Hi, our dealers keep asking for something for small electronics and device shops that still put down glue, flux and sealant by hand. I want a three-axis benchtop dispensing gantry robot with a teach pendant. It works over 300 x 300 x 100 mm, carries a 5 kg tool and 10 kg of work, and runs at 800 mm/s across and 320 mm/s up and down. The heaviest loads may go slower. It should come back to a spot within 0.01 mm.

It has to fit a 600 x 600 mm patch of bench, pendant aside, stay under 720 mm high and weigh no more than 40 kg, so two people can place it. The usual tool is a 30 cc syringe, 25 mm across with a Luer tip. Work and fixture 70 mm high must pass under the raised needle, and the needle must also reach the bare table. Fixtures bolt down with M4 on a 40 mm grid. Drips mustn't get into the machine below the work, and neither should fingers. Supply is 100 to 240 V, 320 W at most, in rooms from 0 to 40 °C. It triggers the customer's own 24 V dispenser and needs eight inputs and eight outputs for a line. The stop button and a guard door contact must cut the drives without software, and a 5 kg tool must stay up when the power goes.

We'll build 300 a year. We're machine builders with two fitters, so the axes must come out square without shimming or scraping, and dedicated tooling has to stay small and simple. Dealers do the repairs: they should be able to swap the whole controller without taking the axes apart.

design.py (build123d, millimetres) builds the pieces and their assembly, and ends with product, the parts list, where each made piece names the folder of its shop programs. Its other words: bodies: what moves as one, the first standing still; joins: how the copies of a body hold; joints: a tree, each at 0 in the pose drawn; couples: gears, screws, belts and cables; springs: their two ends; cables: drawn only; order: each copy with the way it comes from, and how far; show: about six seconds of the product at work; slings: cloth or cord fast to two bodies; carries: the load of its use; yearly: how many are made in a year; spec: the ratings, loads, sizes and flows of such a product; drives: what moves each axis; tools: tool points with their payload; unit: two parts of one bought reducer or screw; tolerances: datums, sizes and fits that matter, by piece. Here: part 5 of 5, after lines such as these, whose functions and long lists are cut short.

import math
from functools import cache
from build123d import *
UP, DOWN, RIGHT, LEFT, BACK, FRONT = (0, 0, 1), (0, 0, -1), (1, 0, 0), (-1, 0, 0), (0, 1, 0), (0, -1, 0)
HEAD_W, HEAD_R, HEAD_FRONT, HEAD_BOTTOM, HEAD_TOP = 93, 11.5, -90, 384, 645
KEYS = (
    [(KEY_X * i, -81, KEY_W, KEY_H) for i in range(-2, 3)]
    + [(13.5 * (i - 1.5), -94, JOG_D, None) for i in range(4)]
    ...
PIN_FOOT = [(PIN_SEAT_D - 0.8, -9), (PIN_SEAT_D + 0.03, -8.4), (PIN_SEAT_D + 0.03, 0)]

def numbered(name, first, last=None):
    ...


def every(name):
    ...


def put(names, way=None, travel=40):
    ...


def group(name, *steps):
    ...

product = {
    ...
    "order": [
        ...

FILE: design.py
        group(
            "rear cover",
            put("Rear cover-1"),
            put(numbered("Clinch nut M3", 7, 8), FRONT),
            put("Earth stud-1", BACK),
            *[put(copy, FRONT) for copy in ("Toothed washer-1", "Nut-7", "Earth lug-1", "Earth lug-2", "Toothed washer-2", "Nut-8")],
            put(["Fan-1", "D-sub 9 socket-2", "D-sub 25 socket-1"], FRONT),
            put(["Mains inlet-1", "Round socket-1", "Dispenser socket-1", *numbered("Jack screw", 3, 6), *every("Fan screw")], BACK),
            put(every("Inlet screw"), BACK),
            put(["Socket nut-1", "Dispenser nut-1", *numbered("Nut", 3, 6)], FRONT),
        ),
        group(
            "controller",
            put("Control tray-1"),
            put(numbered("Clinch nut M4", 1, 6) + numbered("Standoff", 1, 8), DOWN),
            put(numbered("Clinch nut M4", 7, 8), FRONT),
            put(numbered("Clinch nut M3", 21, 26), BACK),
            put([*numbered("Drawer plug", 1, 2), "Mains drawer plug-1"], FRONT),
            put(every("Drawer plug screw"), FRONT),
            put(["Power supply-1", "Motion board-1", "Lead cover-1", *numbered("Motor driver", 1, 3)], UP),
            put(every("Supply screw"), DOWN),
            put(every("Driver screw") + every("Board screw") + every("Lead cover screw"), UP),
            put("@rear cover", BACK, 60),
            put(numbered("Rear screw", 1, 2), BACK),
        ),
        put("@controller", BACK, 460),
        put(["Shorting plug-1", *numbered("Toothed washer", 5, 8)], BACK),
        put(numbered("Rear screw", 3, 6), BACK),
        put("Service hatch-1", DOWN),
        put(every("Hatch screw"), DOWN),
        group("holder", put("Holder plate-1"), put(["Barrel ring-1", "Tip locator-1"], FRONT), put(every("Ring screw"), BACK)),
        put("@holder", FRONT, 70),
        put(every("Holder screw"), FRONT, 60),
        group("syringe", put("Barrel-1"), put("Needle-1", DOWN)),
        put("@syringe", UP, 150),
        put(["Thumbscrew-1", "Tip set screw-1"], FRONT),
        group(
            "pendant",
            put("Pendant top-1"),
            put("Lens-1", UP),
            group("keypad", put("Keypad-1"), put(numbered("Contact pill", 1, len(KEYS)), DOWN)),
            put("@keypad", DOWN),
            put(["Screen-1", "Cord bush-1"], DOWN),
            put(["Pendant board-1", *every("Screen screw")], DOWN),
            put("Pendant bottom-1", DOWN),
            put(every("Pendant screw"), DOWN),
        ),
        put("@pendant", UP),
        put("Pendant plug-1", UP),
    ],
    "show": [
        {"move": {"x": -73, "y": 70}, "seconds": 0.7},
        {"move": {"z": 77}, "seconds": 0.6},
        {"move": {"x": 87}, "seconds": 0.8, "steady": True},
        {"move": {"y": -50}, "seconds": 0.7, "steady": True},
        {"move": {"x": -73}, "seconds": 0.8, "steady": True},
        {"move": {"y": 70}, "seconds": 0.7, "steady": True},
        {"move": {"z": 0}, "seconds": 0.5},
        {"move": {"x": -140, "y": -130}, "seconds": 0.7},
        {"move": {"x": 0, "y": 0}, "seconds": 0.7},
    ],
    "tolerances": {
        "Idler pin": {"features": [{"at": [PIN_FOOT[-1][0] / 2, 0, -4], "size": [-0.002, 0.007]}]},  # 8 u6
    },
    "carries": [{"on": ["Table-1"], "newtons": 100}, {"on": ["Tool bar-1"], "newtons": 50}],
    "spec": {"size": [None, None, HEAD_TOP], "grams": 34500, "volts": 230, "watts": 320, "celsius": [0, 40]},
}
